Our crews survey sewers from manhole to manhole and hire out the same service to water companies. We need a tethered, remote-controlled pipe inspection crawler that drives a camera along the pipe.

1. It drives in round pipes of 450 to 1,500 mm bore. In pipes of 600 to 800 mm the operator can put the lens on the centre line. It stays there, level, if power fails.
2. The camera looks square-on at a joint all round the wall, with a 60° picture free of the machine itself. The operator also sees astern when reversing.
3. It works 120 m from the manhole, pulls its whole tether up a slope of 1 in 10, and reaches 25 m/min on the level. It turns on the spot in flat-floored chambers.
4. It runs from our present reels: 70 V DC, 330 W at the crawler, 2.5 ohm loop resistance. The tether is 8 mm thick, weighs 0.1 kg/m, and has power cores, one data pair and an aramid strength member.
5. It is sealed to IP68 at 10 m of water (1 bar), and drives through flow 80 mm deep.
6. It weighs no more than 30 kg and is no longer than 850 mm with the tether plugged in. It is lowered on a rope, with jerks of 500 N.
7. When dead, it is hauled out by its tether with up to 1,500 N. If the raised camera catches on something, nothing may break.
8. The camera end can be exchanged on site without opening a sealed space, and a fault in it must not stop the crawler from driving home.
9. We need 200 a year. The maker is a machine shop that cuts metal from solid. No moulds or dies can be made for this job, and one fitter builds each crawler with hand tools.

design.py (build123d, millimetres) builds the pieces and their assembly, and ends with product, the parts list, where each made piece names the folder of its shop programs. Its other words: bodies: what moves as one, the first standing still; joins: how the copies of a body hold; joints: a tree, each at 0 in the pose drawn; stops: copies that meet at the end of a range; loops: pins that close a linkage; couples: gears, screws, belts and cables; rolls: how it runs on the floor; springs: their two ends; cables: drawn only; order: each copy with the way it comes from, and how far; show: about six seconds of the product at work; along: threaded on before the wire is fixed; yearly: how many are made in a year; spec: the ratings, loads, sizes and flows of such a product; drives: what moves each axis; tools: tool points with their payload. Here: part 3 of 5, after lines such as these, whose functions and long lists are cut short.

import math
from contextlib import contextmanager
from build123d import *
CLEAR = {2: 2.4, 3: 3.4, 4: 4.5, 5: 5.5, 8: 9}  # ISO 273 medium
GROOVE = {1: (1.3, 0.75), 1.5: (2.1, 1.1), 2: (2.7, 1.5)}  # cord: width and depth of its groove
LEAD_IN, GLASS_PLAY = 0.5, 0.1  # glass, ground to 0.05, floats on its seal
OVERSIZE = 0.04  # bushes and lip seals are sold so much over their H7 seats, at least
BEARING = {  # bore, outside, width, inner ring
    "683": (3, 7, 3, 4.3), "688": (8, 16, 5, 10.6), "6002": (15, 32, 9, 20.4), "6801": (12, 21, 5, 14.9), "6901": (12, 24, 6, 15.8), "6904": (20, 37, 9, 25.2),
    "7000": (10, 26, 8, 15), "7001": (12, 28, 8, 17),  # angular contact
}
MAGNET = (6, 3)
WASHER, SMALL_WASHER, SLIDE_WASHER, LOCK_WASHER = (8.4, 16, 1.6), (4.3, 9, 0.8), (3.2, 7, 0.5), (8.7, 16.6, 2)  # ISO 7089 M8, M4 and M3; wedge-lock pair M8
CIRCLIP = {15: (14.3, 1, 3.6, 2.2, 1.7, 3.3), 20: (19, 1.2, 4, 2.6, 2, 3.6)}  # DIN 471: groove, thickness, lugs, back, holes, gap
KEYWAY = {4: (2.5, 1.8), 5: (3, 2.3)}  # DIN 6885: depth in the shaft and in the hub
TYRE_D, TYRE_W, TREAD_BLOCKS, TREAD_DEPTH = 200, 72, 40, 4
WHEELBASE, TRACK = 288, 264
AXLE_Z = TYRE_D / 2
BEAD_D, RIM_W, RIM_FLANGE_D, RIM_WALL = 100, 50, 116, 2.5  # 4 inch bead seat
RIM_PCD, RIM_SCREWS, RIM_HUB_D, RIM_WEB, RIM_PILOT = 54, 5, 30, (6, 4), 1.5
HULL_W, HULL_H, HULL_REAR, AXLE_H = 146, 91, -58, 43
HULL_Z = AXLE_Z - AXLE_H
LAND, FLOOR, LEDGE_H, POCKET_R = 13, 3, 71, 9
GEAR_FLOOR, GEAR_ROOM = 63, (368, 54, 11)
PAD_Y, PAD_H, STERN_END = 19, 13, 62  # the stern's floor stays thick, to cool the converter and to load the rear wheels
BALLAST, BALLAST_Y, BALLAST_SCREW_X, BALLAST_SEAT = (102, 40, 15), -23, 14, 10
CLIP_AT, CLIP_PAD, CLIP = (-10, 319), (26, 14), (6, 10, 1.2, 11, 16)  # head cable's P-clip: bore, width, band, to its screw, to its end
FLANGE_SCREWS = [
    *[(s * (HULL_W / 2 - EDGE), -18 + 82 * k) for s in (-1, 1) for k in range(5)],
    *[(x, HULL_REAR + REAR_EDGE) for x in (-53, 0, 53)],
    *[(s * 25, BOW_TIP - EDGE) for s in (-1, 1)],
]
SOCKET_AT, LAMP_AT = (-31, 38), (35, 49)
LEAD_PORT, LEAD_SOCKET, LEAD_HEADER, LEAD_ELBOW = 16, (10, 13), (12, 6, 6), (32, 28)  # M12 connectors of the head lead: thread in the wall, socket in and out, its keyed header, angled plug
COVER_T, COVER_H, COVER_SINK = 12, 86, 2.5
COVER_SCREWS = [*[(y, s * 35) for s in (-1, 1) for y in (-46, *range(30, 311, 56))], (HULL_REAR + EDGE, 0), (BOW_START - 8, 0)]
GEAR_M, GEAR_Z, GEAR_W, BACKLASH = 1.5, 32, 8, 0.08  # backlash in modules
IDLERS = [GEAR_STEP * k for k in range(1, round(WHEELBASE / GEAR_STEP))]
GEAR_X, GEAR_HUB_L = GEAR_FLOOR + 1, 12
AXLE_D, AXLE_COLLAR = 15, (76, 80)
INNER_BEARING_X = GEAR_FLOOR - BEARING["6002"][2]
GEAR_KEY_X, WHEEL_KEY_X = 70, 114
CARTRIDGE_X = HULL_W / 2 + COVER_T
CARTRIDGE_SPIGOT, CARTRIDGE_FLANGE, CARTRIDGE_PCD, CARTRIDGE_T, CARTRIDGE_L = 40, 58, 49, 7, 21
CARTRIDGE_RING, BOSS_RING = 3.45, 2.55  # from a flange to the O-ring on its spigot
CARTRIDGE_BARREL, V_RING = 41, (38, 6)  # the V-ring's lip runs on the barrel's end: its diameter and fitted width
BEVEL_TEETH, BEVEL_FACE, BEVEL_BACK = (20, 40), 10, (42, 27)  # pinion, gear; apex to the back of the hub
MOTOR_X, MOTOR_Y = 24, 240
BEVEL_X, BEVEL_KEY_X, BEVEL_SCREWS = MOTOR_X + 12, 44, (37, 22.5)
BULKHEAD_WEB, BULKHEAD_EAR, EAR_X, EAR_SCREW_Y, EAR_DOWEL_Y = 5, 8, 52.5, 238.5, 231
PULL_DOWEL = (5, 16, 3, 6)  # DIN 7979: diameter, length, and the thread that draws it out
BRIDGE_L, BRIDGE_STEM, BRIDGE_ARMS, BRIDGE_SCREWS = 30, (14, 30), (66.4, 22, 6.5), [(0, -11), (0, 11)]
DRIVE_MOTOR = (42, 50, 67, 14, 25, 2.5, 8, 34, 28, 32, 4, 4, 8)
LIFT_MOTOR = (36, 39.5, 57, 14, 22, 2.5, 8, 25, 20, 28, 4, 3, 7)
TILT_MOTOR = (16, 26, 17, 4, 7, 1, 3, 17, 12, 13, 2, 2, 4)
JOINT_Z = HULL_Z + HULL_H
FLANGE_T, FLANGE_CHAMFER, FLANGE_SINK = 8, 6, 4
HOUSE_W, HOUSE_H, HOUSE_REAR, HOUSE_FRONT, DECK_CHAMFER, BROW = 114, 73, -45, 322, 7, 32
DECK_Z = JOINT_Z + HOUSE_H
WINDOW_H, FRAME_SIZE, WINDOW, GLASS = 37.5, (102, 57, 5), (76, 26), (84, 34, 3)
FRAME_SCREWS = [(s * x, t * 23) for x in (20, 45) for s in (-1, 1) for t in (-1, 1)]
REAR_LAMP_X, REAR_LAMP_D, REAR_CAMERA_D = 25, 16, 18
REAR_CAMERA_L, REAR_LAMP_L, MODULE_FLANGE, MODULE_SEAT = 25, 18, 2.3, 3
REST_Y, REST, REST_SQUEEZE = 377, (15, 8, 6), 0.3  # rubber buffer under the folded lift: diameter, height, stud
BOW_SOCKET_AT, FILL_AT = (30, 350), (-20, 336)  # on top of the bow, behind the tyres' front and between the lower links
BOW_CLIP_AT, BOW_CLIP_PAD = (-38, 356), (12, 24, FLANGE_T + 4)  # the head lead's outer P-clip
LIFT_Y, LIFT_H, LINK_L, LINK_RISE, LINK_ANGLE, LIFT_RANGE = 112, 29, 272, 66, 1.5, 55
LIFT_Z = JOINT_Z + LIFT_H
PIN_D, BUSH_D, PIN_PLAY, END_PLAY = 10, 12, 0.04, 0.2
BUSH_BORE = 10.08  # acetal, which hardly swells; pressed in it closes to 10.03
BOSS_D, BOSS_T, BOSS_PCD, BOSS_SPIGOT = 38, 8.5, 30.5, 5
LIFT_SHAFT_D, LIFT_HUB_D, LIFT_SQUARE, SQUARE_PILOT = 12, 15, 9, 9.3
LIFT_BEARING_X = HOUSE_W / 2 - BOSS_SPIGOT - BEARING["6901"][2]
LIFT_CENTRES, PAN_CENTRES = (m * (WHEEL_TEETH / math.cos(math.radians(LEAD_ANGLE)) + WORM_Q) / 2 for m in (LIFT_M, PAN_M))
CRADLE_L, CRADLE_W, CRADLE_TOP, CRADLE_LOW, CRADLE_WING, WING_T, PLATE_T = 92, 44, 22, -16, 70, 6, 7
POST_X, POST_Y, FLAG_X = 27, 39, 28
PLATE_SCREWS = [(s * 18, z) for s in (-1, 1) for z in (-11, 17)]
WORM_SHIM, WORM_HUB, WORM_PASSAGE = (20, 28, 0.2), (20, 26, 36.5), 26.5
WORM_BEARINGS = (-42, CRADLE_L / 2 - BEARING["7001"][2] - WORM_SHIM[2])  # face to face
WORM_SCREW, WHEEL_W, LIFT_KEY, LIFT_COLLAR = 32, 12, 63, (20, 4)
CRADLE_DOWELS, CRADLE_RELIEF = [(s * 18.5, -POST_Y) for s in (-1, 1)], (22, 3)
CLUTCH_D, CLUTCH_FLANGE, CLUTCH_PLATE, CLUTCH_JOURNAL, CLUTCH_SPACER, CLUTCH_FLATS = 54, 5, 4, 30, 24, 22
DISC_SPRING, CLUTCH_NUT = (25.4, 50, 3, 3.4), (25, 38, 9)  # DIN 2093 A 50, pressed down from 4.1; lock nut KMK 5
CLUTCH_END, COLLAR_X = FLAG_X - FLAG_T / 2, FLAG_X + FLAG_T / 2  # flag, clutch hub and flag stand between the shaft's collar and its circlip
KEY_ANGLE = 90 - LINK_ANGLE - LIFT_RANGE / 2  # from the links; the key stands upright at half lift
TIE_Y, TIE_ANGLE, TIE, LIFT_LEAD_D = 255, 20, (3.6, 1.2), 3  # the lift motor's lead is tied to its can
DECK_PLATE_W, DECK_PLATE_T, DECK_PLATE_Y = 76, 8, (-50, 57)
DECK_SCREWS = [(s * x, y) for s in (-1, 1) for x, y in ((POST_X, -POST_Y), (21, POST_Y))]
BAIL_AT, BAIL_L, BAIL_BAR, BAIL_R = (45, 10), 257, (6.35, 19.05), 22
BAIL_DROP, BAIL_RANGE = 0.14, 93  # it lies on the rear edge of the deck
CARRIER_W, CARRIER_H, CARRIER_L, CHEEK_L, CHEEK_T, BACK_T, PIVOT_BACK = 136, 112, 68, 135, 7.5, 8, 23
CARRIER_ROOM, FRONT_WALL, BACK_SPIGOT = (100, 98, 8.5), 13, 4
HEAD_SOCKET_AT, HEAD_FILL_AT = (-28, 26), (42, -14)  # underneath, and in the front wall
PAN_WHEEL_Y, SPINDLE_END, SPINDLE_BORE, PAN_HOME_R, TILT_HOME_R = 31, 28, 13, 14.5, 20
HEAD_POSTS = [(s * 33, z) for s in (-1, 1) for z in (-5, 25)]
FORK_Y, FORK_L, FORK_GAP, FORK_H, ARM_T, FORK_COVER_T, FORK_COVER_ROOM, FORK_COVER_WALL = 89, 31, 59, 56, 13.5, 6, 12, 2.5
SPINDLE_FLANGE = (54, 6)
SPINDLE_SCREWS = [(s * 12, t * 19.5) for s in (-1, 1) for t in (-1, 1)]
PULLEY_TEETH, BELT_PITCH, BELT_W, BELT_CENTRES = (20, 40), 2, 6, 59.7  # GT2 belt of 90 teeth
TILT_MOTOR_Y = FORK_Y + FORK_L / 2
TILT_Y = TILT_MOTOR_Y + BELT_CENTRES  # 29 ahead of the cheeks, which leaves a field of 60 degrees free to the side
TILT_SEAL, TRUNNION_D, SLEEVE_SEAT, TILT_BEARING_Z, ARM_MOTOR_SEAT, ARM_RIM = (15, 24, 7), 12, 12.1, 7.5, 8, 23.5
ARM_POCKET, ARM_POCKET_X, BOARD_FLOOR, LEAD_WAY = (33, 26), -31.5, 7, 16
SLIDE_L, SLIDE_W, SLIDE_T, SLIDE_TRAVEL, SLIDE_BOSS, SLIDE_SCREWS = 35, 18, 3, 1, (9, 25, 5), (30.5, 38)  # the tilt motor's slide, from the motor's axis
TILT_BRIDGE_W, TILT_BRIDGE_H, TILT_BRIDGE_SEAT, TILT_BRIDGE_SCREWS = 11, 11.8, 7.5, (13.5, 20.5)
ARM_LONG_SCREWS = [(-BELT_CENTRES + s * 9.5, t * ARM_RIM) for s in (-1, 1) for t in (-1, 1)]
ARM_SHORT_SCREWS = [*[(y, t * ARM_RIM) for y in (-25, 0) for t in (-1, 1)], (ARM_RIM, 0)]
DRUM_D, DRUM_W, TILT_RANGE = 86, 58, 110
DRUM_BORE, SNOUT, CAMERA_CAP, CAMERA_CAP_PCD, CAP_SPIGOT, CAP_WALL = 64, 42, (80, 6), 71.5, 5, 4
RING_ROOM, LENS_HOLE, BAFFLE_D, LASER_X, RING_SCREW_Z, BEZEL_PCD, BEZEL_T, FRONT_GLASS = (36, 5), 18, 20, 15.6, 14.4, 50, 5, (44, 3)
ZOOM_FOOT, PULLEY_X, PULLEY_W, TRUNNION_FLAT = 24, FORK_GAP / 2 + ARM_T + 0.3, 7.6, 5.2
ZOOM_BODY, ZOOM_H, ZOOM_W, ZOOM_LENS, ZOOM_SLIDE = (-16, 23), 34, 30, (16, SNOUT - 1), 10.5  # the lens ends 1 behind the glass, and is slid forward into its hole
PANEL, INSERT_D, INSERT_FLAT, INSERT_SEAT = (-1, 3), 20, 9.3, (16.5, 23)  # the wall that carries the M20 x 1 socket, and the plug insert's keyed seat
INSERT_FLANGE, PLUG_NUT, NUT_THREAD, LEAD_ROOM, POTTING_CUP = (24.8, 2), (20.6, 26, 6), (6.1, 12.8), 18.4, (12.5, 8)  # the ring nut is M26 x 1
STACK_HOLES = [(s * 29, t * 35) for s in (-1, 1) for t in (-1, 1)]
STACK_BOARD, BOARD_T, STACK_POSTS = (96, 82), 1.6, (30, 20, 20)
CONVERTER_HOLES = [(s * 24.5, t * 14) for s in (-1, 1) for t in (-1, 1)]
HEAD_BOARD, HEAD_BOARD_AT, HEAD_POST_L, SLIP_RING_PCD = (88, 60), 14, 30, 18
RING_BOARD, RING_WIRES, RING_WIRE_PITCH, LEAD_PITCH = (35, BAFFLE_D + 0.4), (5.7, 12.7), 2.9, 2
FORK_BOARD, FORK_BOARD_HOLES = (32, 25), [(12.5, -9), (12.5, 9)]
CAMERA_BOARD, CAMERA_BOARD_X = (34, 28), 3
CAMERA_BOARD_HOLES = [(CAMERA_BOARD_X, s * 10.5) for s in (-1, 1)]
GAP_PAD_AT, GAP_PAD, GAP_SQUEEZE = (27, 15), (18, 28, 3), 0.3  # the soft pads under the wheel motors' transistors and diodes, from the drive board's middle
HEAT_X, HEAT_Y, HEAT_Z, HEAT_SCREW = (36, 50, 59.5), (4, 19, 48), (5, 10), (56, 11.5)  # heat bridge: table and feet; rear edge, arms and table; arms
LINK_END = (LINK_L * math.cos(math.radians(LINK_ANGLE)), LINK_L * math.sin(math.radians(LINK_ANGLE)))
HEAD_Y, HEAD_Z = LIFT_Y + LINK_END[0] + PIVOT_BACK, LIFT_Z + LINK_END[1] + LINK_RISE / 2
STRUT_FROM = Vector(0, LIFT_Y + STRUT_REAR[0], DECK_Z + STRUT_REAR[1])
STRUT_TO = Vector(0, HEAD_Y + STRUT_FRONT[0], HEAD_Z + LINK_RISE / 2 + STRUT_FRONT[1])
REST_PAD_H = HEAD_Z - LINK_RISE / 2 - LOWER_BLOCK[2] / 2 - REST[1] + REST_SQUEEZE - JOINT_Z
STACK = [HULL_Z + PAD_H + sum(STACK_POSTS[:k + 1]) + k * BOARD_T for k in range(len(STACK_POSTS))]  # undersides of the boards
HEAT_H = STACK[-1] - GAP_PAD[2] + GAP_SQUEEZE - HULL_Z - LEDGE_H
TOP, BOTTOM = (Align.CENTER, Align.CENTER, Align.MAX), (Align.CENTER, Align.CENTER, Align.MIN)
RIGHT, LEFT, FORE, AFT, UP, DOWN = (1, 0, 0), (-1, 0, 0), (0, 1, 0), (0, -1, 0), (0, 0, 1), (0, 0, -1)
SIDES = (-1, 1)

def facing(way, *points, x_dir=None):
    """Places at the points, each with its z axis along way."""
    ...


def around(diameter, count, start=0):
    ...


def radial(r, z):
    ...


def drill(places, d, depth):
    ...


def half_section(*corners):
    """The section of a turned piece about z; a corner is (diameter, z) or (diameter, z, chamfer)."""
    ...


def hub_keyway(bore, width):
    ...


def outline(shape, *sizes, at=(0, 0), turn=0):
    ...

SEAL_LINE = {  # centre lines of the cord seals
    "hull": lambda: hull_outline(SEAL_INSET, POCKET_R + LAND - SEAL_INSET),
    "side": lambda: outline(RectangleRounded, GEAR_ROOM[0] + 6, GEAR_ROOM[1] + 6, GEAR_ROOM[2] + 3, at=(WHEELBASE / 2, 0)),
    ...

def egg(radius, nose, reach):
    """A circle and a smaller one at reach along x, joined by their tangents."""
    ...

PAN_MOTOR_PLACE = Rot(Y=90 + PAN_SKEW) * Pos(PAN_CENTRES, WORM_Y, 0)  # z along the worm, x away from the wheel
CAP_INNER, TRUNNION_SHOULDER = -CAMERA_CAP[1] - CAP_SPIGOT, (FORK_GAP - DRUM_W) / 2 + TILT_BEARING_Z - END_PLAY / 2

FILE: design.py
# ---------------------------------------------------------------- boards

HEAD_BOARD_HOLES = [(x, z, 3.2) for x, z in HEAD_POSTS] + [(0, 0, 7)] + [(x, y, 2.2) for x, y in around(SLIP_RING_PCD, 2)]


def stack_board():
    with BuildPart() as board:
        extrude(outline(RectangleRounded, *STACK_BOARD, 3), amount=BOARD_T)
        drill(facing(UP, *[(x, y, BOARD_T) for x, y in STACK_HOLES]), 3.2, BOARD_T)
    return board.part


def make_power_board():
    return stack_board()


def make_drive_board():
    return stack_board()


def make_head_board():
    with BuildPart() as board:
        extrude(outline(RectangleRounded, *HEAD_BOARD, 3, at=(0, HEAD_BOARD_AT)), amount=BOARD_T)
        for x, y, d in HEAD_BOARD_HOLES:
            drill(facing(UP, (x, y, BOARD_T)), d, BOARD_T)
    return board.part


def make_fork_board():
    with BuildPart() as board:
        extrude(outline(RectangleRounded, *FORK_BOARD, 3.5), amount=BOARD_T)
        drill(facing(UP, *[(x, y, BOARD_T) for x, y in FORK_BOARD_HOLES]), 2.2, BOARD_T)
    return board.part


def make_camera_board():
    with BuildPart() as board:
        extrude(outline(RectangleRounded, *CAMERA_BOARD, 2, at=(CAMERA_BOARD_X, 0)), amount=BOARD_T)
        drill(facing(UP, *[(x, y, BOARD_T) for x, y in CAMERA_BOARD_HOLES]), 2.2, BOARD_T)
    return board.part


def ring_outline():
    with BuildSketch() as ring:
        Circle(RING_BOARD[0] / 2)
        Circle(RING_BOARD[1] / 2, mode=Mode.SUBTRACT)
        with Locations(*[(s * (LASER_X + 2), 0) for s in SIDES]):
            SlotCenterToCenter(4, 4.6, mode=Mode.SUBTRACT)
    return ring.sketch


def make_lamp_ring():
    with BuildPart() as board:
        extrude(ring_outline(), amount=BOARD_T)
        drill(facing(UP, *[(0, s * RING_SCREW_Z, BOARD_T) for s in SIDES]), 2.2, BOARD_T)
    return board.part


# ---------------------------------------------------------------- bought parts

HEAD_SIZE = {2: (3.8, 1.5), 3: (5.5, 2.5), 4: (7, 3), 5: (8.5, 4), 8: (13, 6)}  # ISO 4762: head and key


def hexagon(across, z0, z1, mode=Mode.ADD):
    with BuildSketch(Plane.XY.offset(z0)) as section:
        RegularPolygon(across / 2, 6, major_radius=False)
    extrude(section.sketch, amount=z1 - z0, mode=mode)


def turned(*corners):
    with BuildPart() as part:
        revolve(half_section(*corners))
    return part.part


def make_cap_screw(d, length):
    head, key = HEAD_SIZE[d]
    with BuildPart() as screw:
        revolve(half_section((0, -length), (d, -length, 0.12 * d), (d, 0), (head, 0), (head, d, 0.1 * d), (0, d)))
        hexagon(key, 0.45 * d, d, Mode.SUBTRACT)
    return screw.part


def make_countersunk_screw(length):
    with BuildPart() as screw:  # ISO 10642 M3
        revolve(half_section((0, -length), (3, -length, 0.3), (3, -1.86), (6.72, 0), (0, 0)))
        hexagon(2, -1.3, 0, Mode.SUBTRACT)
    return screw.part


def make_set_screw(d, length):
    with BuildPart() as screw:
        revolve(half_section((0, -length), (d, -length, 0.12 * d), (d, 0), (0, 0)))
        hexagon(d / 2, -0.45 * d, 0, Mode.SUBTRACT)
    return screw.part


def make_button_screw(length):
    with BuildPart() as screw:  # ISO 7380 M4
        revolve(half_section((0, -length), (4, -length, 0.4), (4, 0), (7.6, 0), (7.6, 0.4), (6.8, 0.9), (5.2, 1.6), (3.2, 2.2), (0, 2.2)))
        hexagon(2.5, 0.8, 2.2, Mode.SUBTRACT)
    return screw.part


def make_dowel(d, length):
    return turned((0, 0), (d, 0, 0.1 * d), (d, length, 0.1 * d), (0, length))


def make_pull_dowel():
    d, length, thread, deep = PULL_DOWEL
    return turned((0, 0), (d, 0, LEAD_IN), (d, length, 0.3), (thread, length), (thread, length - deep), (0, length - deep))


def make_magnet():
    return turned((0, 0), (MAGNET[0], 0), MAGNET, (0, MAGNET[1]))


def make_lift_rest():
    d, high, stud = REST
    return turned((0, -stud), (4, -stud, 0.4), (4, 0), (d, 0), (d, high, 0.5), (0, high))


def make_ring(bore, outside, length):
    return turned((bore, 0), (outside, 0), (outside, length), (bore, length))


def make_inner_ring(size):
    bore, _, width, shoulder = BEARING[size]
    return make_ring(bore, shoulder, width)


def make_outer_ring(size):
    _, outside, width, shoulder = BEARING[size]
    rim = max(outside - 3, shoulder + 1.5)
    return turned((shoulder + 0.2, 0.3), (rim, 0.3), (rim, 0), (outside, 0, 0.3), (outside, width, 0.3), (rim, width), (rim, width - 0.3), (shoulder + 0.2, width - 0.3))


def make_flanged_bush(length):
    return turned((BUSH_BORE, 1), (BUSH_BORE, 1 - length), (BUSH_D + OVERSIZE, 1 - length, 0.4), (BUSH_D + OVERSIZE, 0), (18, 0), (18, 1))


def make_key(width, length):
    with BuildPart() as key:
        extrude(outline(SlotOverall, length, width), amount=width)
    return key.part


def make_shaft_seal(d, outside, width):
    """The side that holds pressure faces +z."""
    room = outside + OVERSIZE - d
    ring = [(0.93, 0), (1, 0.1), (1, 0.9), (0.93, 1), (0.76, 1), (0.72, 0.95), (0.72, 0.28)]
    lip = [(0.3, 0.28), (0.25, 0.42), (0.3, 0.56), (0.3, 0.76), (0.36, 0.8), (0.36, 0.88), (0.3, 0.95), (0.23, 0.95), (0, 0.72), (0.205, 0.28), (0.22, 0)]
    return turned(*[(d + a * room, b * width) for a, b in ring], *[(d + 2 * a * width, b * width) for a, b in lip])


def make_double_seal(d, outside, width):
    """Two sprung lips back to back, which hold pressure from either side."""
    room = outside + OVERSIZE - d
    half = [(1, 0.9), (0.93, 1), (0.76, 1), (0.72, 0.6), (0.42, 0.6), (0.46, 0.95), (0.25, 0.95), (0, 0.8), (0.2, 0.56)]
    return turned(*[(d + a * room, b * width) for a, b in half], *[(d + a * room, (1 - b) * width) for a, b in reversed(half)])


def make_v_ring():
    """z from the face that its lip presses on; it grips the wheel's hub and turns with it."""
    (lip, width), bore = V_RING, RIM_HUB_D - 0.8
    return turned((bore, 1.5), (lip - 0.6, -0.2), (lip, 0.3), (bore + 2.8, 2.6), (lip, 3), (lip - 3, width), (bore, width))


def make_disc_spring():
    bore, outside, thick, high = DISC_SPRING
    return turned((outside, 0), (outside, thick), (bore, high), (bore, high - thick))


def make_clutch_nut():
    thread, outside, high = CLUTCH_NUT
    with BuildPart() as nut:
        revolve(half_section((thread, 0), (outside - 4, 0), (outside, 1.2), (outside, high, 0.5), (thread, high)))
        with PolarLocations(outside / 2, 4):
            Box(4, 5, high, align=BOTTOM, mode=Mode.SUBTRACT)
    return nut.part


def make_gap_pad():
    with BuildPart() as pad:
        Box(*GAP_PAD, align=BOTTOM)
    return pad.part


def make_p_clip():
    """The cable runs along y above the origin."""
    bore, width, band, screw, end = CLIP
    with BuildPart() as clip:
        with BuildSketch(Plane.XZ):
            with Locations((0, bore / 2 + band)):
                Circle(bore / 2 + band)
            Rectangle(end, 2 * band, align=Align.MIN)
            with Locations((0, bore / 2 + band)):
                Circle(bore / 2, mode=Mode.SUBTRACT)
        extrude(amount=width / 2, both=True)
        drill(facing(UP, (screw, 0, 2 * band)), 4.4, 2 * band)
    return clip.part


TIE_REACH = (LIFT_MOTOR[0] - 0.2 + LIFT_LEAD_D) / 2


def make_cable_tie():
    """Closed round the lift motor's can and, at +x, its lead."""
    (width, band), lead = TIE, LIFT_LEAD_D / 2
    with BuildPart() as tie:
        extrude(egg(TIE_REACH - lead + band, lead + band, TIE_REACH), amount=width / 2, both=True)
        with Locations((0, TIE_REACH - lead, 0)):
            Box(6.4, 4.6, 6.2, align=(Align.CENTER, Align.MIN, Align.CENTER))
        extrude(egg(TIE_REACH - lead, lead, TIE_REACH), amount=width, both=True, mode=Mode.SUBTRACT)
    return tie.part


def make_o_ring(bore, cord):
    with BuildPart() as ring:
        Torus((bore + cord) / 2, cord / 2)
    return ring.part


def make_cord_seal(line, cord):
    path = SEAL_LINE[line]().wire()
    with BuildPart() as seal:
        with BuildSketch(Plane(origin=path @ 0, z_dir=path % 0)):
            Circle(cord / 2)
        sweep(path=path)
    return seal.part


def make_circlip(shaft):
    groove, thick, lug, back, hole, gap = CIRCLIP[shaft]
    inner, across = groove / 2, gap / 2 + hole
    with BuildPart() as ring:
        with BuildSketch():
            with Locations((0, 0.2 * back)):
                Circle(inner + 0.8 * back)
            with Locations(*[(s * across, -0.6 * inner) for s in SIDES]):
                Rectangle(2 * hole, inner + lug, align=(Align.CENTER, Align.MAX))
            Circle(inner + lug, mode=Mode.INTERSECT)
            Circle(inner, mode=Mode.SUBTRACT)
            Rectangle(gap, inner + 2 * lug, align=(Align.CENTER, Align.MAX), mode=Mode.SUBTRACT)
            with Locations(*[(s * across, -math.sqrt((inner + lug / 2) ** 2 - across ** 2)) for s in SIDES]):
                Circle(hole / 2, mode=Mode.SUBTRACT)
        extrude(amount=thick)
    return ring.part


def motor_holes(motor):
    return around(motor[9], motor[10], 180 / motor[10])


def make_gear_motor(motor):
    d, gearbox, can, encoder, boss, boss_h, shaft, _, _, _, _, thread, deep = motor
    end = -gearbox - can
    with BuildPart() as case:
        revolve(half_section(
            (0, end - encoder), (0.9 * d, end - encoder), (0.9 * d, end), (d - 0.2, end, 0.5), (d - 0.2, -gearbox), (d, -gearbox), (d, 0, 0.4), (boss, 0), (boss, boss_h), (shaft + 0.2, boss_h), (shaft + 0.2, -deep - 0.2), (0, -deep - 0.2)))
        drill(facing(UP, *[(x, y, 0) for x, y in motor_holes(motor)]), thread, deep)
        if d > 30:
            with Locations((0.2 * d, 0, end - encoder)):
                Box(5, 15, 4.5, align=TOP)  # six-way socket
    return case.part


def make_motor_shaft(motor):
    shaft, length, flat, deep = *motor[6:9], motor[12]
    with BuildPart() as part:
        revolve(half_section((0, -deep), (shaft, -deep), (shaft, length, 0.3), (0, length)))
        with Locations((flat_of(motor), 0, length)):
            Box(shaft, shaft, flat, align=(Align.MIN, Align.CENTER, Align.MAX), mode=Mode.SUBTRACT)
    return part.part


def flat_of(motor):
    """From the shaft's axis to its flat."""
    return motor[6] / 2 - (1 if motor[6] > 4 else 0.5)


def make_bevel_gear(which, bore, hub, gap_at):
    """Straight bevel teeth; the apex is the origin, the hub lies toward +z."""
    teeth, m = BEVEL_TEETH[which], GEAR_M
    cone, far = math.atan2(teeth, BEVEL_TEETH[1 - which]), m * math.hypot(*BEVEL_TEETH) / 2
    sin, cos, small, virtual = math.sin(cone), math.cos(cone), 1 - BEVEL_FACE / far, far * math.tan(cone)

    def back_cone(h, size=1):
        return (2 * size * (far * sin + h * cos), size * (far * cos - h * sin))

    def gap(size):
        sides = []
        for h in (-1.25 * m, -0.5 * m, 0, 0.5 * m, 1.3 * m):
            roll, pressure = math.acos(min(virtual * math.cos(math.radians(20)) / (virtual + h), 1)), math.radians(20)
            a = (math.pi * m / 4 + BACKLASH * m / 2) / virtual - math.tan(pressure) + pressure + math.tan(roll) - roll
            d, z = back_cone((virtual + h) * math.cos(a) - virtual, size)
            sides.append((d / 2, size * (virtual + h) * math.sin(a), z))
        return Wire.make_polygon(sides + [(x, -y, z) for x, y, z in reversed(sides)])

    front, rear = back_cone(-1.8 * m, small), back_cone(-2.2 * m)
    with BuildPart() as gear:
        revolve(half_section((bore, front[1]), front, back_cone(m, small), back_cone(m), rear, (hub, rear[1]), (hub, BEVEL_BACK[which], LEAD_IN), (bore, BEVEL_BACK[which], LEAD_IN)))
        cutter = Solid.make_loft([gap(small - 0.03), gap(1.03)], ruled=True)
        add([Rot(Z=(k + gap_at) * 360 / teeth) * cutter for k in range(teeth)], mode=Mode.SUBTRACT)
        if which:
            hub_keyway(bore, 5)
        else:
            with Locations((flat_of(DRIVE_MOTOR), 0, front[1])):
                Box(2, bore, BEVEL_BACK[which] - front[1], align=(Align.MIN, Align.CENTER, Align.MIN))  # the flat of the D bore
        drill(facing(RIGHT, (hub / 2, 0, BEVEL_SCREWS[which])), 4, hub / 2)
    return gear.part


def pulley_d(which):
    return PULLEY_TEETH[which] * BELT_PITCH / math.pi - 0.51


def make_pulley(which, bore):
    """It has no hub; the set screw lies at +x, under the teeth. Only the small one has flanges, so that the belt slides onto the large one."""
    d, flange = pulley_d(which), 0.6
    with BuildPart() as pulley:
        with BuildSketch():
            Circle(d / 2)
            with PolarLocations(d / 2 - 0.2, PULLEY_TEETH[which]):
                Circle(0.55, mode=Mode.SUBTRACT)
        extrude(amount=PULLEY_W)
        if not which:
            with Locations((0, 0, flange / 2), (0, 0, PULLEY_W - flange / 2)):
                Cylinder(d / 2 + 1.5, flange)
        drill(facing(UP, (0, 0, PULLEY_W)), bore, PULLEY_W)
        drill(facing(RIGHT, (d / 2, 0, PULLEY_W / 2)), 3, d / 2)
    return pulley.part


def make_belt():
    """The teeth are left off"""
    with BuildPart() as belt:
        extrude(egg(pulley_d(1) / 2 + 0.8, pulley_d(0) / 2 + 0.8, BELT_CENTRES), amount=BELT_W / 2, both=True)
        extrude(egg(pulley_d(1) / 2, pulley_d(0) / 2, BELT_CENTRES), amount=BELT_W / 2, both=True, mode=Mode.SUBTRACT)
    return belt.part


def tyre_section(crown, wall=(), bead=()):
    """Points are (radius, distance from the middle), from the crown inward; wall is the bulge of the side wall."""
    with BuildSketch(Plane.XZ) as section:
        with BuildLine():
            for s in SIDES:
                upper, lower = [(r, s * z) for r, z in crown], [(r, s * z) for r, z in bead]
                if wall:
                    Polyline((crown[0][0], 0), *upper)
                    ThreePointArc(upper[-1], (wall[0], s * wall[1]), lower[0])
                    Polyline(*lower, (bead[-1][0], 0))
                else:
                    Polyline((crown[0][0], 0), *upper, (crown[-1][0], 0))
        make_face()
    return section.sketch


TYRE_R = TYRE_D / 2
TYRE_TREAD = [(TYRE_R + 1, 1), (TYRE_R + 1, 15), (TYRE_R - 1, 16), (TYRE_R - 3, 26), (TYRE_R - 6, 32.5), (TYRE_R - 15, 35.4), (TYRE_R - 17, 33)]
TYRE_CARCASS = [(TYRE_R - TREAD_DEPTH, 15.7), (TYRE_R - TREAD_DEPTH - 4, 29), (TYRE_R - 19, 35.6)]
TYRE_BEAD = [(RIM_FLANGE_D / 2 + 0.5, RIM_W / 2), (BEAD_D / 2, RIM_W / 2)]
TYRE_INSIDE, TUBE_WALL = [(TYRE_R - 9, 14), (87, 26), (77, 31), (68, 28), (59, 19), (BEAD_D / 2, 19)], 1.2
VALVE_PATH = [(BEAD_D / 2 + TUBE_WALL, 8), (42, 8), (30, 32)]


def make_tyre():
    with BuildPart() as blocks:
        extrude(tyre_section(TYRE_TREAD), amount=10, both=True)
        with BuildSketch(Plane.YZ.offset(TYRE_R - 20)):
            for s in SIDES:
                with Locations((0, s * 28)):
                    Rectangle(10.5, 21)
                Polygon((-s * 9, s * 1.5), (s * 1.5, s * 1.5), (s * 9, s * 14), (-s * 1.5, s * 14), align=None)
        extrude(amount=22, mode=Mode.INTERSECT)
        Cylinder(TYRE_R, TYRE_W, rotation=(0, 0, 180), mode=Mode.INTERSECT)
    with BuildPart() as tyre:
        revolve(tyre_section(TYRE_CARCASS, (75, TYRE_W / 2), TYRE_BEAD))
        add([block.rotate(Axis.Z, (k + 0.5) * 360 / TREAD_BLOCKS) for k in range(TREAD_BLOCKS) for block in blocks.solids()])
        revolve(tyre_section(TYRE_INSIDE), mode=Mode.SUBTRACT)
    return tyre.part


def make_inner_tube():
    skin = tyre_section(TYRE_INSIDE)
    air = Face(skin.wire().offset_2d(-TUBE_WALL, Kind.INTERSECTION))
    with BuildPart() as tube:
        revolve(skin)
        revolve(air, mode=Mode.SUBTRACT)
        drill(facing(RIGHT, (BEAD_D / 2 + 3, 0, VALVE_PATH[0][1])), 6.5, 6)
    return tube.part


def make_tyre_valve():
    with BuildPart() as valve:
        with BuildLine(Plane.XZ) as path:
            FilletPolyline(*VALVE_PATH, radius=5)
        with BuildSketch(Plane(origin=path.wire() @ 0, z_dir=path.wire() % 0)):
            Circle(3.25)
        sweep(path=path.wire())
    return valve.part


def make_window_glass():
    with BuildPart() as glass:
        extrude(outline(SlotOverall, *GLASS[:2]), amount=GLASS[2])
    return glass.part


def make_front_glass():
    return turned((0, 0), (FRONT_GLASS[0], 0), (FRONT_GLASS[0], FRONT_GLASS[1], 0.3), (0, FRONT_GLASS[1]))


def make_window_module(d, length):
    """A camera or lamp, which an O-ring under its flange presses against the glass."""
    face, flange = GLASS_PLAY, GLASS_PLAY - MODULE_FLANGE
    return turned((0, -length), (d - 0.1, -length, LEAD_IN), (d - 0.1, flange), (d + 2.8, flange), (d + 2.8, face), (d - 2, face), (d - 8, -2), (d - 10, -1), (0, -1))


def make_status_lamp():
    with BuildPart() as lamp:
        revolve(half_section((0, -18), (7, -18), (7, -14), (10, -14, LEAD_IN), (10, 0), (14, 0), (14, 1.5), (12, 1.5), (12, 7.5), (0, 7.5)))
        fillet(lamp.edges().group_by(Axis.Z)[-1], 5)
    return lamp.part


def make_head_lamp():
    with BuildPart() as lamp:
        revolve(half_section((0, -FRONT_WALL), (16, -FRONT_WALL, LEAD_IN), (16, 0), (22, 0), (22, 4, 0.8), (17, 4), (17, 2), (0, 2)))
    return lamp.part


def make_head_lamp_lens():
    return turned((0, 2), (17, 2), (17, 4), (0, 4))


def make_lead_socket():
    """IEC 61076-2-113 M12, fitted from the front."""
    inside, outside = LEAD_SOCKET
    with BuildPart() as socket:
        revolve(half_section((0, -inside), (LEAD_PORT, -inside, LEAD_IN), (LEAD_PORT, 0), (20, 0), (20, 1), (14, 1), (14, outside), (0, outside)))
        hexagon(18, 1, 5)
        with Locations((0, 0, -inside)):
            Box(*LEAD_HEADER, align=TOP)
        drill(facing(UP, (0, 0, outside)), 12, 8)
    return socket.part


def make_angled_plug():
    """z from the face of the wall that carries its socket; the lead leaves along +x."""
    mouth, (high, reach) = LEAD_SOCKET[1], LEAD_ELBOW
    with BuildPart() as plug_:
        revolve(half_section((0, mouth - 7), (12, mouth - 7, LEAD_IN), (12, mouth), (15, mouth, LEAD_IN), (15, mouth + 10, LEAD_IN), (13, mouth + 10), (13, high + 6.5, 2), (0, high + 6.5)))
        with Locations(radial(0, high)):
            Cone(6, 4.5, reach, align=BOTTOM)
    return plug_.part


def make_fill_valve():
    with BuildPart() as valve:
        revolve(half_section((0, -8), (10, -8, LEAD_IN), (10, 0), (7.7, 0), (7.7, 8), (10, 8), (10, 18, 1.5), (0, 18)))
        hexagon(14, 0, 5)
    return valve.part


def make_standoff(length):
    with BuildPart() as post:
        hexagon(5.5, 0, length)
        Cylinder(1.5, 6, align=TOP)
        drill(facing(UP, (0, 0, length)), 3, 7)
    return post.part


def make_converter():
    with BuildPart() as brick:
        Box(58, 37, 4, align=BOTTOM)
        Box(41, 37, 14, align=BOTTOM)
        with Locations(*[(s * 24.5, 0, 0) for s in SIDES]):
            Box(8, 16, 14, align=BOTTOM)  # screw terminals
        drill(facing(UP, *[(x, y, 4) for x, y in CONVERTER_HOLES]), CLEAR[3], 4)
    return brick.part


def make_modem():
    with BuildPart() as modem:
        extrude(outline(RectangleRounded, 70, 80, 3), amount=BOARD_T)
        drill(facing(UP, *[(x, y, BOARD_T) for x, y in STACK_HOLES]), 3.2, BOARD_T)
        Box(40, 36, 8, align=BOTTOM)  # shield
        with Locations(*[(x, y, 0) for x in (-12, 12) for y in (-32, 32)]):
            Box(14, 5, 8, align=BOTTOM)  # keyed sockets
    return modem.part


def make_limit_switch():
    return turned((0, 0), (5, 0, 0.3), (5, -20), (4, -20), (4, -23), (0, -23))


def make_switch_nut():
    with BuildPart() as nut:
        hexagon(8, 0, 2.7)
        drill(facing(UP, (0, 0, 2.7)), 5, 2.7)
    return nut.part


def make_slip_ring():
    with BuildPart() as capsule:
        revolve(half_section((0, 0), (24, 0), (24, 2.5), (12.4, 2.5), (12.4, 22), (5.2, 22), (5.2, 15), (0, 15)))
        drill(facing(DOWN, *[(x, y, 0) for x, y in around(SLIP_RING_PCD, 2)]), 2, 2.5)
    return capsule.part


def make_slip_ring_rotor():
    with BuildPart() as rotor:
        revolve(half_section((0, 15.2), (5, 15.2), (5, 22.5), (SPINDLE_BORE + 0.3, 22.5, 0.5), (SPINDLE_BORE + 0.3, 27, 0.5), (0, 27)))
        drill(facing(UP, *[(x, y, 27) for x, y in around(SPINDLE_BORE - 1, 3, 60)]), 2.5, 5)  # flutes, which let the nitrogen on to the camera
    return rotor.part


def make_zoom_block():
    """x forward, y up, z toward its foot."""
    foot, (back, front), (lens, tip) = DRUM_W / 2 + CAP_INNER, ZOOM_BODY, ZOOM_LENS
    with BuildPart() as block:
        with Locations((back, 0, 0)):
            Box(front - back, ZOOM_H, ZOOM_W, align=(Align.MIN, Align.CENTER, Align.CENTER))
        with Locations((3, 0, foot)):
            Box(14, 2 * ZOOM_FOOT + 8, foot - ZOOM_W / 2, align=TOP)
        with Locations(radial(front, 0)):
            Cylinder(lens / 2, tip - front, align=BOTTOM)
        drill(facing(UP, *[(0, s * ZOOM_FOOT, foot) for s in SIDES]), CLEAR[3], 3)
        drill(facing(DOWN, *[(x, y, -ZOOM_W / 2) for x, y in CAMERA_BOARD_HOLES]), 2, 4)
    return block.part


def make_socket_insert():
    with BuildPart() as socket:  # the panel's back at z = 0
        revolve(half_section((0, -8.5), (INSERT_D, -8.5), (INSERT_D, -2.5), (27, -2.5), (27, 0), (INSERT_D, 0), (INSERT_D, 15, LEAD_IN), (17, 15), (17, 3), (0, 3)))
        with Locations((INSERT_FLAT, 0, GROOVE[1.5][1])):
            Box(2, INSERT_D, 15, align=(Align.MIN, Align.CENTER, Align.MIN), mode=Mode.SUBTRACT)
        with Locations((-8.2, 0, 3)):
            Box(1.6, 2, 12, align=BOTTOM)  # key
        with Locations((0, 0, -8.5), *[(x, y, -8.5) for x, y in around(11, 6)]):
            Cylinder(1.1, 5, align=TOP)  # solder cups
    return socket.part


def make_socket_nut():
    with BuildPart() as nut:
        hexagon(23, 0, 2)
        drill(facing(UP, (0, 0, 2)), INSERT_D, 2)
    return nut.part


def make_tether_plug():
    flange, thick = INSERT_FLANGE
    with BuildPart() as insert:  # the flange's seat at z = 0
        revolve(half_section((0, -14.3), (16.7, -14.3, LEAD_IN), (16.7, -thick), (flange, -thick), (flange, 0), (INSERT_D, 0), (INSERT_D, 6, LEAD_IN), (0, 6)))
        with Locations((INSERT_FLAT, 0, 0)):
            Box(2, INSERT_D, 6, align=(Align.MIN, Align.CENTER, Align.MIN), mode=Mode.SUBTRACT)
        with Locations((-8.2, 0, -thick)):
            Box(1.9, 2.1, 13, align=TOP, mode=Mode.SUBTRACT)  # keyway
        with Locations((0, 0, 6), *[(x, y, 6) for x, y in around(11, 6)]):
            Cylinder(1.1, 3.5, align=BOTTOM)  # solder cups
    return insert.part


def make_plug_nut():
    with BuildPart() as nut:
        add(make_ring(*PLUG_NUT))
        Box(2 * PLUG_NUT[1], 2.5, 1.5, align=BOTTOM, mode=Mode.SUBTRACT)  # slots for a tube spanner
    return nut.part


# ---------------------------------------------------------------- where the pieces go, in the order of assembly
# Screws, set screws, pivot caps and the socket collar go in with medium-strength thread locker; the wheel screws have wedge-lock washers.
# Gears, worms and seals are greased. Hull and head are each filled with nitrogen to 0.5 bar, the head after it is flushed through its purge screws.

PLACES, BODIES, JOINS, STEPS = {}, {"body": []}, [], [[]]
FLIP = Rot(X=180)


def z_of(place, sign=1):
    return [round(sign * v, 6) + 0 for v in Plane(place).z_dir]


def times(way, length):
    return [length * v for v in way]


def on(frame, points, z=0, turn=Location()):
    return [frame * Pos(x, y, z) * turn for x, y, *_ in points]


def note(name, body, place):
    PLACES.setdefault(name, []).append(place)
    copy = f"{name}-{len(PLACES[name])}"
    BODIES.setdefault(body, []).append(copy)
    return copy


def step(copies, way=None, travel=30, **how):
    STEPS[-1].append({"put": copies, **({"from": list(way), "travel": travel} if way else {}), **how})


def first(name, body, place):
    step([note(name, body, place)])
    return STEPS[-1][-1]["put"][0]


def fit(name, body, *places, travel=30, way=None, join=None, **how):
    """Each copy comes in from way, or along its own z axis (from -z if travel is negative). join is (other copy, kind)."""
    copies, ways = [note(name, body, place) for place in places], {}
    for copy, place in zip(copies, places):
        ways.setdefault(tuple(way or z_of(place, math.copysign(1, travel))), []).append(copy)
    for one_way, alike in ways.items():
        step(alike, None if {"path", "in_place"} & set(how) else one_way, abs(travel), **how)
    JOINS.extend([copy, *join] for copy in copies if join)
    return copies[0]


def screws(d, length, body, places):
    return fit(f"Cap screw M{d}x{length}", body, *places, travel=length + d + 2)


def unit(parts, way=None, travel=30, **how):
    """The parts of one bought unit, each as (name, body, place)."""
    copies = [note(*part) for part in parts]
    step(copies, way, travel, **how)
    return copies


def bearing(size, place, fixed, turning, travel, seat_in=None, shaft=None):
    outer, inner = unit([(f"Bearing {size} outer ring", fixed, place), (f"Bearing {size} inner ring", turning, place)], z_of(place, math.copysign(1, travel)), abs(travel))
    JOINS.extend([ring, other, "press"] for ring, other in ((outer, seat_in), (inner, shaft)) if other)
    return inner


def gear_motor(name, place, fixed, turning, travel, flat=0):
    """flat: the angle at which the shaft's flat stands."""
    return unit([(name, fixed, place), (name + " shaft", turning, place * Rot(Z=flat))], z_of(place, -1), travel)


@contextmanager
def group(name, way=None, travel=30, **how):
    """What is built aside, and then brought in as one."""
    STEPS.append([])
    yield
    steps = STEPS.pop()
    STEPS[-1].append({"group": name, "steps": steps})
    step(["@" + name], way, travel, **how)


def across(s, x, y, z, x_dir=UP):
    """A place on side s, x from the middle, with its z axis outward."""
    return facing((s, 0, 0), (s * x, y, z), x_dir=x_dir)[0]


def cord_height(cord):
    """From a grooved face to the middle of the cord that lies on the groove's floor."""
    return cord / 2 - GROOVE[cord][1]


HAND, INWARD = {-1: "left", 1: "right"}, {-1: Location(), 1: FLIP}
HULL, HOUSE, DECK, HEAD = Pos(Z=HULL_Z), Pos(Z=JOINT_Z), Pos(0, LIFT_Y, DECK_Z), Pos(0, HEAD_Y, HEAD_Z)
LINK_WAY = (0, *LINK_END)
UPPER_Z, WORM_Z, CAMERA_Y = LIFT_Z + LINK_RISE, LIFT_Z - LIFT_CENTRES, HEAD_Y + TILT_Y
SOCKET = facing(AFT, (SOCKET_AT[0], HULL_REAR, HULL_Z + SOCKET_AT[1]))[0]
BOW_SOCKET = HOUSE * facing(UP, (*BOW_SOCKET_AT, FLANGE_T), x_dir=LEFT)[0]
HEAD_SOCKET = HEAD * facing(DOWN, (*HEAD_SOCKET_AT, -CARRIER_H / 2), x_dir=FORE)[0]
LIFT = facing(RIGHT, (0, LIFT_Y, LIFT_Z), x_dir=LINK_WAY)[0]
PAN, PAN_WORM = facing(FORE, (0, HEAD_Y, HEAD_Z))[0], HEAD * PAN_MOTOR_PLACE
CAMERA = across(1, 0, CAMERA_Y, HEAD_Z, FORE)
ARMS = {s: across(s, FORK_GAP / 2, CAMERA_Y, HEAD_Z, FORE) for s in SIDES}
BAIL = DECK * Pos(0, *BAIL_AT) * Rot(X=BAIL_DROP)
STRUT_WAY = tuple((STRUT_TO - STRUT_FROM).normalized())
SEAT_END, TUBE_END = facing(STRUT_WAY, STRUT_FROM, x_dir=RIGHT)[0], facing(times(STRUT_WAY, -1), STRUT_TO, x_dir=RIGHT)[0]


def fitting(name, body, d, *places):
    """What is screwed into a port, on its O-ring."""
    fit(f"O-ring {d}x1", body, *[place * Pos(Z=cord_height(1)) for place in places], travel=10)
    fit(name, body, *places)


def fit_clip(clip):
    fit("P-clip", "body", clip, travel=90)
    fit("Washer M4", "body", clip * Pos(CLIP[3], 0, 2 * CLIP[2]))
    screws(4, 10, "body", [clip * Pos(CLIP[3], 0, 2 * CLIP[2] + SMALL_WASHER[2])])


def fit_hull():
    first("Hull", "body", HULL)
    fit("O-ring 38x2", "body", SOCKET * Pos(Z=cord_height(2)))
    with group("socket", AFT):
        first("Socket collar", "body", SOCKET)
        fit("O-ring 20x1.5", "body", SOCKET * Pos(Z=PANEL[0] - cord_height(1.5)), travel=-20)
        fit("Tether socket", "body", SOCKET * Pos(Z=PANEL[0]), travel=-35)
        fit("Socket nut", "body", SOCKET * Pos(Z=PANEL[1]))
    fitting("Pressure lamp", "body", 10, *facing(AFT, (LAMP_AT[0], HULL_REAR, HULL_Z + LAMP_AT[1])))
    fit_clip(HULL * Pos(*CLIP_AT, PAD_H))
    ballast = HULL * Pos(0, BALLAST_Y, PAD_H)
    fit("Ballast", "body", ballast, path=[times(FORE, 5), times(UP, 90)])
    screws(4, 16, "body", on(ballast, [(s * BALLAST_SCREW_X, 0) for s in SIDES], BALLAST_SEAT))

def fit_gear_train(s):
    out, side = (s, 0, 0), HAND[s]
    axles = {f"{side} rear wheel": ("Rear axle", across(s, 0, 0, AXLE_Z)), f"{side} front wheel": ("Front axle", across(s, 0, WHEELBASE, AXLE_Z))}
    for body, (name, hub) in axles.items():
        bearing("6002", hub * Pos(Z=INNER_BEARING_X), "body", body, 25, seat_in="Hull-1")
        with group(f"{body} axle", out, 45):
            first(name, body, hub)
            fit("Key 5x10", body, hub * key_place(AXLE_D, 5, GEAR_KEY_X), travel=10)
            fit("Axle gear", body, hub * Pos(Z=GEAR_X), travel=-45)
            fit("Shim", body, hub * Pos(Z=GEAR_FLOOR), travel=-35)  # picked in steps of 0.1 to set the axle's end play
    fit("Spacer ring", body, hub * Pos(Z=MOTOR_X + BEVEL_BACK[1]), travel=-20)
    fit("Key 5x12", body, hub * key_place(AXLE_D, 5, BEVEL_KEY_X), travel=10)
    fit("Bevel gear", body, hub * Pos(Z=MOTOR_X), path=[times(out, -22), times(UP, 90)])
    fit("Set screw M4x5", body, hub * radial(AXLE_D / 2 + 5 - KEYWAY[5][0] + 5, MOTOR_X + BEVEL_SCREWS[1]), travel=10)
    fit("Idler pin", "body", *[across(s, GEAR_FLOOR, y, AXLE_Z) for y in IDLERS], join=("Hull-1", "press"))
    for k, y in enumerate(IDLERS, 1):
        body = f"{side} idler {k}"
        with group(body, out):
            gear = first("Idler gear", body, across(s, GEAR_X, y, AXLE_Z) * Rot(Z=k % 2 * 180 / GEAR_Z))
            fit("Idler bush", body, across(s, GEAR_FLOOR + 0.1, y, AXLE_Z), join=(gear, "press"))
    cover = across(s, HULL_W / 2, 0, AXLE_Z, FORE)
    with group(f"{side} cover", out, 70):
        first("Side cover", "body", cover)
        fit("Side seal", "body", cover * Pos(Z=-cord_height(2)), travel=-10)
    screws(4, 16, "body", on(cover, COVER_SCREWS, COVER_T - COVER_SINK))
    for body, (_, hub) in axles.items():
        with group(f"{body} cartridge", out, 65):
            cartridge = first("Axle cartridge", "body", hub * Pos(Z=CARTRIDGE_X))
            bearing("6002", hub * Pos(Z=AXLE_COLLAR[1]), "body", body, -20, seat_in=cartridge)
            middle = hub * Pos(Z=CARTRIDGE_X + CARTRIDGE_L - 7)
            for lips in (middle * FLIP, middle):
                fit("Axle seal", "body", lips, way=out, join=(cartridge, "press"))
            fit("O-ring 37x1.5", "body", hub * Pos(Z=CARTRIDGE_X - CARTRIDGE_RING), in_place="opened")
        screws(4, 12, "body", on(hub, around(CARTRIDGE_PCD, 4, 45), CARTRIDGE_X + CARTRIDGE_T))


def fit_wheel_motors():
    bulkhead = facing(AFT, (0, MOTOR_Y + BULKHEAD_WEB, AXLE_Z), x_dir=RIGHT)[0]
    with group("wheel motors", path=[times(AFT, 12), times(UP, 90)]):
        first("Motor bulkhead", "body", bulkhead)
        for s in SIDES:
            body, face = f"{HAND[s]} motor shaft", facing(FORE, (s * MOTOR_X, MOTOR_Y, AXLE_Z))[0]
            gear_motor("Wheel motor", face, "body", body, 45)
            screws(4, 10, "body", on(face, motor_holes(DRIVE_MOTOR), BULKHEAD_WEB))
            apex = facing(AFT, (s * MOTOR_X, WHEELBASE, AXLE_Z))[0]
            fit("Bevel pinion", body, apex, travel=-25)
            fit("Set screw M4x8", body, apex * radial(flat_of(DRIVE_MOTOR) + 8, BEVEL_SCREWS[0]), travel=10)
        bridge = bulkhead * FLIP
        with group("bridge", FORE, 12):
            holder = first("Pinion bridge", "body", bridge)
            fit("Dowel 4x16", "body", bridge * Pos(Z=-BULKHEAD_WEB), travel=-20, join=(holder, "press"))
            for s in SIDES:
                bearing("688", bridge * Pos(s * MOTOR_X, 0, BRIDGE_L - BRIDGE_ARMS[2]), "body", f"{HAND[s]} motor shaft", -35, seat_in=holder)
        screws(4, 35, "body", on(bridge, BRIDGE_SCREWS, BRIDGE_L))
    ears = [(s * EAR_X, EAR_DOWEL_Y) for s in SIDES]
    fit("Pull dowel", "body", *on(HULL, ears, LEDGE_H + BULKHEAD_EAR - PULL_DOWEL[1]), join=("Hull-1", "press"))
    screws(5, 16, "body", on(HULL, [(x, EAR_SCREW_Y) for x, _ in ears], LEDGE_H + BULKHEAD_EAR))


def fit_heat_bridge():
    ledge = HULL * Pos(Z=LEDGE_H)
    bridge = fit("Heat bridge", "body", ledge)
    screws(4, 16, "body", on(ledge, [(s * HEAT_SCREW[0], HEAT_SCREW[1]) for s in SIDES], HEAT_Z[1]))
    fit("Gap pad", "body", *on(ledge, [(s * GAP_PAD_AT[0], PAD_Y + GAP_PAD_AT[1]) for s in SIDES], HEAT_H), join=(bridge, "glue"))  # by its own adhesive


def fit_electronics():
    pad = Pos(0, PAD_Y, HULL_Z + PAD_H)
    fit("Converter", "body", pad, travel=90)
    screws(3, 10, "body", on(pad, CONVERTER_HOLES, 4))
    for length, z, board in zip(STACK_POSTS, STACK, ("Power board", "Modem", "Drive board")):
        fit(f"Standoff {length}", "body", *on(Pos(Y=PAD_Y), STACK_HOLES, z - length))
        if board == "Drive board":
            fit_heat_bridge()
        fit(board, "body", Pos(0, PAD_Y, z), travel=60)
    screws(3, 6, "body", on(Pos(Y=PAD_Y), STACK_HOLES, STACK[-1] + BOARD_T))


def fit_lift_drive():
    # The left flag's edge stands over its switch when the lift is folded, the right one's when it is raised.
    keyed = LIFT * Rot(Z=KEY_ANGLE)
    flags = [keyed * Pos(Z=s * FLAG_X) * INWARD[-s] for s in SIDES]
    spring = keyed * FLIP * Pos(Z=WHEEL_W / 2 + CLUTCH_PLATE)
    with group("clutch", DOWN, 70):
        first("Clutch hub", "lower links", keyed)
        fit("Lift wheel", "lower links", keyed, travel=-35)
        fit("Clutch plate", "lower links", spring * Pos(Z=-CLUTCH_PLATE / 2))
        fit("Disc spring", "lower links", spring)
        fit("Clutch nut", "lower links", spring * Pos(Z=DISC_SPRING[3]))
    fit("Limit flag", "lower links", *flags, way=DOWN, travel=50)
    with group("lift shaft", RIGHT, 140):
        first("Lift shaft", "lower links", keyed)
        fit("Key 5x63", "lower links", keyed * key_place(LIFT_HUB_D, 5, 0), travel=10)
    fit("Lift circlip", "lower links", keyed * FLIP * Pos(Z=COLLAR_X), travel=50, join=("Lift shaft-1", "snap"))
    for s in SIDES:
        wall = across(s, HOUSE_W / 2, LIFT_Y, LIFT_Z)
        bearing("6901", across(s, LIFT_BEARING_X, LIFT_Y, LIFT_Z), "body", "lower links", 40, seat_in="Upper housing-1")
        with group(f"{HAND[s]} boss", (s, 0, 0)):
            boss = first("Lift boss", "body", wall)
            fit("Lift seal", "body", wall * Pos(Z=BOSS_T - 7.3), join=(boss, "press"))
            fit("O-ring 21x1.5", "body", wall * Pos(Z=-BOSS_RING), in_place="opened")
        screws(3, 10, "body", on(wall, around(BOSS_PCD, 4, 45), BOSS_T - 3.5))
    cradle, worm = Pos(0, LIFT_Y, WORM_Z), facing(FORE, (0, LIFT_Y, WORM_Z))[0]
    face = facing(AFT, (0, LIFT_Y + CRADLE_L / 2 + PLATE_T, WORM_Z), x_dir=RIGHT)[0]
    fit("Dowel 4x16", "body", *on(cradle, CRADLE_DOWELS, CRADLE_TOP - 6), travel=-30, join=("Upper housing-1", "press"))
    with group("worm drive", DOWN, 40):
        first("Worm cradle", "body", cradle)
        with group("lift worm", FORE, 100):
            first("Lift worm", "lift worm", worm)
            bearing("7000", worm * Pos(Z=WORM_BEARINGS[0]), "body", "lift worm", -15, shaft="Lift worm-1")
            bearing("7001", worm * Pos(Z=WORM_BEARINGS[1]), "body", "lift worm", 15, shaft="Lift worm-1")
        fit("Worm shim", "body", worm * Pos(Z=CRADLE_L / 2 - WORM_SHIM[2]), travel=10)  # picked to take up the bearings' play
        with group("lift motor", FORE):
            first("Lift motor plate", "body", face)
            gear_motor("Lift motor", face * Rot(Z=90), "body", "lift worm", 30)
            screws(3, 10, "body", on(face, motor_holes(LIFT_MOTOR), PLATE_T - 3.2))
        screws(3, 12, "body", on(face, PLATE_SCREWS, 0, FLIP))
        fit("Set screw M4x6", "lift worm", worm * radial(flat_of(LIFT_MOTOR) + 6, WORM_SCREW), travel=10)
        fit("Cable tie", "body", facing(AFT, (0, TIE_Y, WORM_Z), x_dir=RIGHT)[0] * Rot(Z=TIE_ANGLE), in_place="tied", join=("Lift motor-1", "tie"))
        switches = [(s * FLAG_X, 0) for s in SIDES]
        fit("Limit switch", "body", *on(cradle, switches, CRADLE_TOP + 0.2), travel=-15)
        fit("Switch nut", "body", *on(cradle, switches, CRADLE_TOP - WING_T, FLIP), travel=25)
    screws(5, 16, "body", on(cradle, [(s * POST_X, t * POST_Y) for s in SIDES for t in SIDES], CRADLE_TOP - WING_T, FLIP))


def fit_rear_window():
    window = facing(AFT, (0, HOUSE_REAR, JOINT_Z + WINDOW_H), x_dir=RIGHT)[0]
    for name, d, points in (("Rear camera", REAR_CAMERA_D, [(0, 0)]), ("Rear lamp", REAR_LAMP_D, [(s * REAR_LAMP_X, 0) for s in SIDES])):
        fit(f"O-ring {d}x1", "body", *on(window, points, 0.5 - MODULE_SEAT), travel=10)
        fit(name, "body", *on(window, points))
    fit("Window seal", "body", window * Pos(Z=GLASS_PLAY + cord_height(2)))
    fit("Window glass", "body", window * Pos(Z=GLASS_PLAY))
    fit("Window frame", "body", window)
    screws(3, 8, "body", on(window, FRAME_SCREWS, FRAME_SIZE[2] - 2.5))


def fit_upper_housing():
    """Its leads are plugged in while it hangs 100 above the hull; their slack lies in loops over the drive board and in the bow."""
    fit("Hull seal", "body", HOUSE * Pos(Z=cord_height(2)))
    with group("upper housing", UP, 100):
        first("Upper housing", "body", HOUSE)
        fit_lift_drive()
        fit_rear_window()
        fitting("Lead socket", "body", LEAD_PORT, BOW_SOCKET)
        fitting("Fill valve", "body", 10, HOUSE * Pos(*FILL_AT, FLANGE_T))
    screws(4, 10, "body", on(HOUSE, FLANGE_SCREWS, FLANGE_T - FLANGE_SINK))
    fit("Lift rest", "body", HOUSE * Pos(0, REST_Y, REST_PAD_H))
    fit_clip(HOUSE * Pos(*BOW_CLIP_AT, BOW_CLIP_PAD[2]) * Rot(Z=-90))
    fit("Deck block", "body", DECK)
    screws(5, 12, "body", on(DECK, DECK_SCREWS, DECK_PLATE_T - 4))


def fit_camera_cap(s):
    cap = across(s, DRUM_W / 2, CAMERA_Y, HEAD_Z)
    with group(f"{HAND[s]} camera cap", (s, 0, 0), 50):
        trunnion = first("Drive cap" if s > 0 else "Cable cap", "camera", cap)
        fit("Seal sleeve", "camera", cap, join=(trunnion, "press"))
        fit("O-ring 61x1.5", "camera", cap * Pos(Z=-CAMERA_CAP[1] - BOSS_RING), in_place="opened")
        if s < 0:
            fit("Lead sleeve", "camera", cap * Pos(Z=-CAP_WALL), join=(trunnion, "press"))
            fit("Magnet", "camera", cap * Pos(0, -TILT_HOME_R, -CAP_WALL - 0.5), travel=-15, join=(trunnion, "glue"))
    screws(3, 8, "camera", on(cap, around(CAMERA_CAP_PCD, 4, 45), -3.2))
    return cap


def fit_camera():
    """Lasers and lamp ring go in first. Their leads are plugged into the camera board through the open left side, whose cap is closed last."""
    first("Camera shell", "camera", CAMERA)
    front = facing(FORE, (0, CAMERA_Y + SNOUT, HEAD_Z), x_dir=RIGHT)[0]
    fit("Laser", "camera", *on(front, [(s * LASER_X, 0) for s in SIDES], -11), join=("Camera shell-1", "glue"))
    fit("Lamp ring", "camera", front * Pos(Z=-RING_ROOM[1]))
    screws(2, 5, "camera", on(front, [(0, s * RING_SCREW_Z) for s in SIDES], BOARD_T - RING_ROOM[1]))
    fit("Lens seal", "camera", front * Pos(Z=GLASS_PLAY + cord_height(2)))
    fit("Front glass", "camera", front * Pos(Z=GLASS_PLAY))
    fit("Camera bezel", "camera", front)
    screws(2, 6, "camera", on(front, around(BEZEL_PCD, 4, 45), BEZEL_T - 2.2))
    cap, board = fit_camera_cap(1), across(-1, ZOOM_W / 2, CAMERA_Y, HEAD_Z, FORE)
    with group("zoom block", path=[times(AFT, ZOOM_SLIDE), times(LEFT, 60)]):
        first("Zoom block", "camera", CAMERA)
        fit("Camera board", "camera", board)
        screws(2, 5, "camera", on(board, CAMERA_BOARD_HOLES, BOARD_T))
    screws(3, 8, "camera", on(cap, [(s * ZOOM_FOOT, 0) for s in SIDES], CAP_INNER - 3, FLIP))
    fit_camera_cap(-1)


def fit_fork():
    first("Fork base", "fork", HEAD * Pos(Y=FORK_Y))
    fit("O-ring 21x1.5", "fork", PAN * Pos(Z=FORK_Y - cord_height(1.5)), travel=-10)
    fit("Pan spindle", "fork", PAN, travel=-10)
    screws(3, 8, "fork", on(PAN, [(z, x) for x, z in SPINDLE_SCREWS], FORK_Y - SPINDLE_FLANGE[1] + 3.2, FLIP))
    for s, arm in ARMS.items():
        out, motor = (s, 0, 0), arm * Pos(-BELT_CENTRES, 0, 0)
        fit("Fork seal", "fork", motor * Pos(Z=cord_height(1.5)))
        fit("Dowel 3x12", "fork", *on(motor, [(0, t * ARM_RIM) for t in SIDES], -6), join=("Fork base-1", "press"))
        if s > 0:
            with group("camera", RIGHT):
                fit_camera()
        with group(f"{HAND[s]} arm", out, 50):
            cheek = first("Fork arm" if s > 0 else "Cable arm", "fork", arm)
            bearing("6801", arm * Pos(Z=TILT_BEARING_Z), "fork", "camera", -15, seat_in=cheek)
            fit("Tilt seal", "fork", arm * Pos(Z=TILT_SEAL[2] + 0.3) * FLIP, join=(cheek, "press"))
            if s < 0:
                board = arm * Pos(ARM_POCKET_X, 0, BOARD_FLOOR)
                fit("Fork board", "fork", board)
                screws(2, 5, "fork", on(board, FORK_BOARD_HOLES, BOARD_T))
    fit_tilt_drive()
    fit_fork_cover(ARMS[1])


def fit_tilt_drive():
    """The belt goes on with the slide forward. The bridge centres itself on the shaft; then the slide is drawn back with 40 N and screwed tight."""
    slide = ARMS[1] * Pos(-BELT_CENTRES, 0, ARM_MOTOR_SEAT)
    with group("tilt motor", RIGHT, 60):
        first("Tilt slide", "fork", slide)
        gear_motor("Tilt motor", slide, "fork", "tilt motor shaft", 20, flat=90)
        screws(2, 6, "fork", on(slide, motor_holes(TILT_MOTOR), SLIDE_T))
    slots, bridge = [(x, 0) for x in SLIDE_SCREWS], slide * Pos(Z=SLIDE_BOSS[2])
    fit("Washer M3", "fork", *on(slide, slots, SLIDE_T))
    screws(3, 8, "fork", on(slide, slots, SLIDE_T + SLIDE_WASHER[2]))
    for name, body, y, flat, length in (("Camera pulley", "camera", TILT_Y, TRUNNION_FLAT, 6), ("Motor pulley", "tilt motor shaft", TILT_MOTOR_Y, flat_of(TILT_MOTOR), 4)):
        pulley = across(1, PULLEY_X, HEAD_Y + y, HEAD_Z)
        fit(name, body, pulley)
        fit(f"Set screw M3x{length}", body, pulley * radial(flat + length, PULLEY_W / 2), travel=10)
    fit("Tilt belt", "fork", across(1, PULLEY_X + PULLEY_W / 2, CAMERA_Y, HEAD_Z, AFT), in_place="wound")
    with group("tilt bridge", RIGHT):
        holder = first("Tilt bridge", "fork", bridge)
        bearing("683", bridge * Pos(Z=TILT_BRIDGE_H - BEARING["683"][2]), "fork", "tilt motor shaft", 10, seat_in=holder)
    screws(3, 12, "fork", on(bridge, [(x, 0) for x in TILT_BRIDGE_SCREWS], TILT_BRIDGE_SEAT))


def fit_fork_cover(arm):
    fit("Arm seal", "fork", arm * Pos(Z=ARM_T + cord_height(1.5)))
    fit("Fork cover", "fork", arm * Pos(Z=ARM_T))
    fit("Countersunk screw M3x25", "fork", *on(arm, ARM_LONG_SCREWS, ARM_T + FORK_COVER_T), travel=35)
    fit("Countersunk screw M3x12", "fork", *on(arm, ARM_SHORT_SCREWS, ARM_T + FORK_COVER_T))
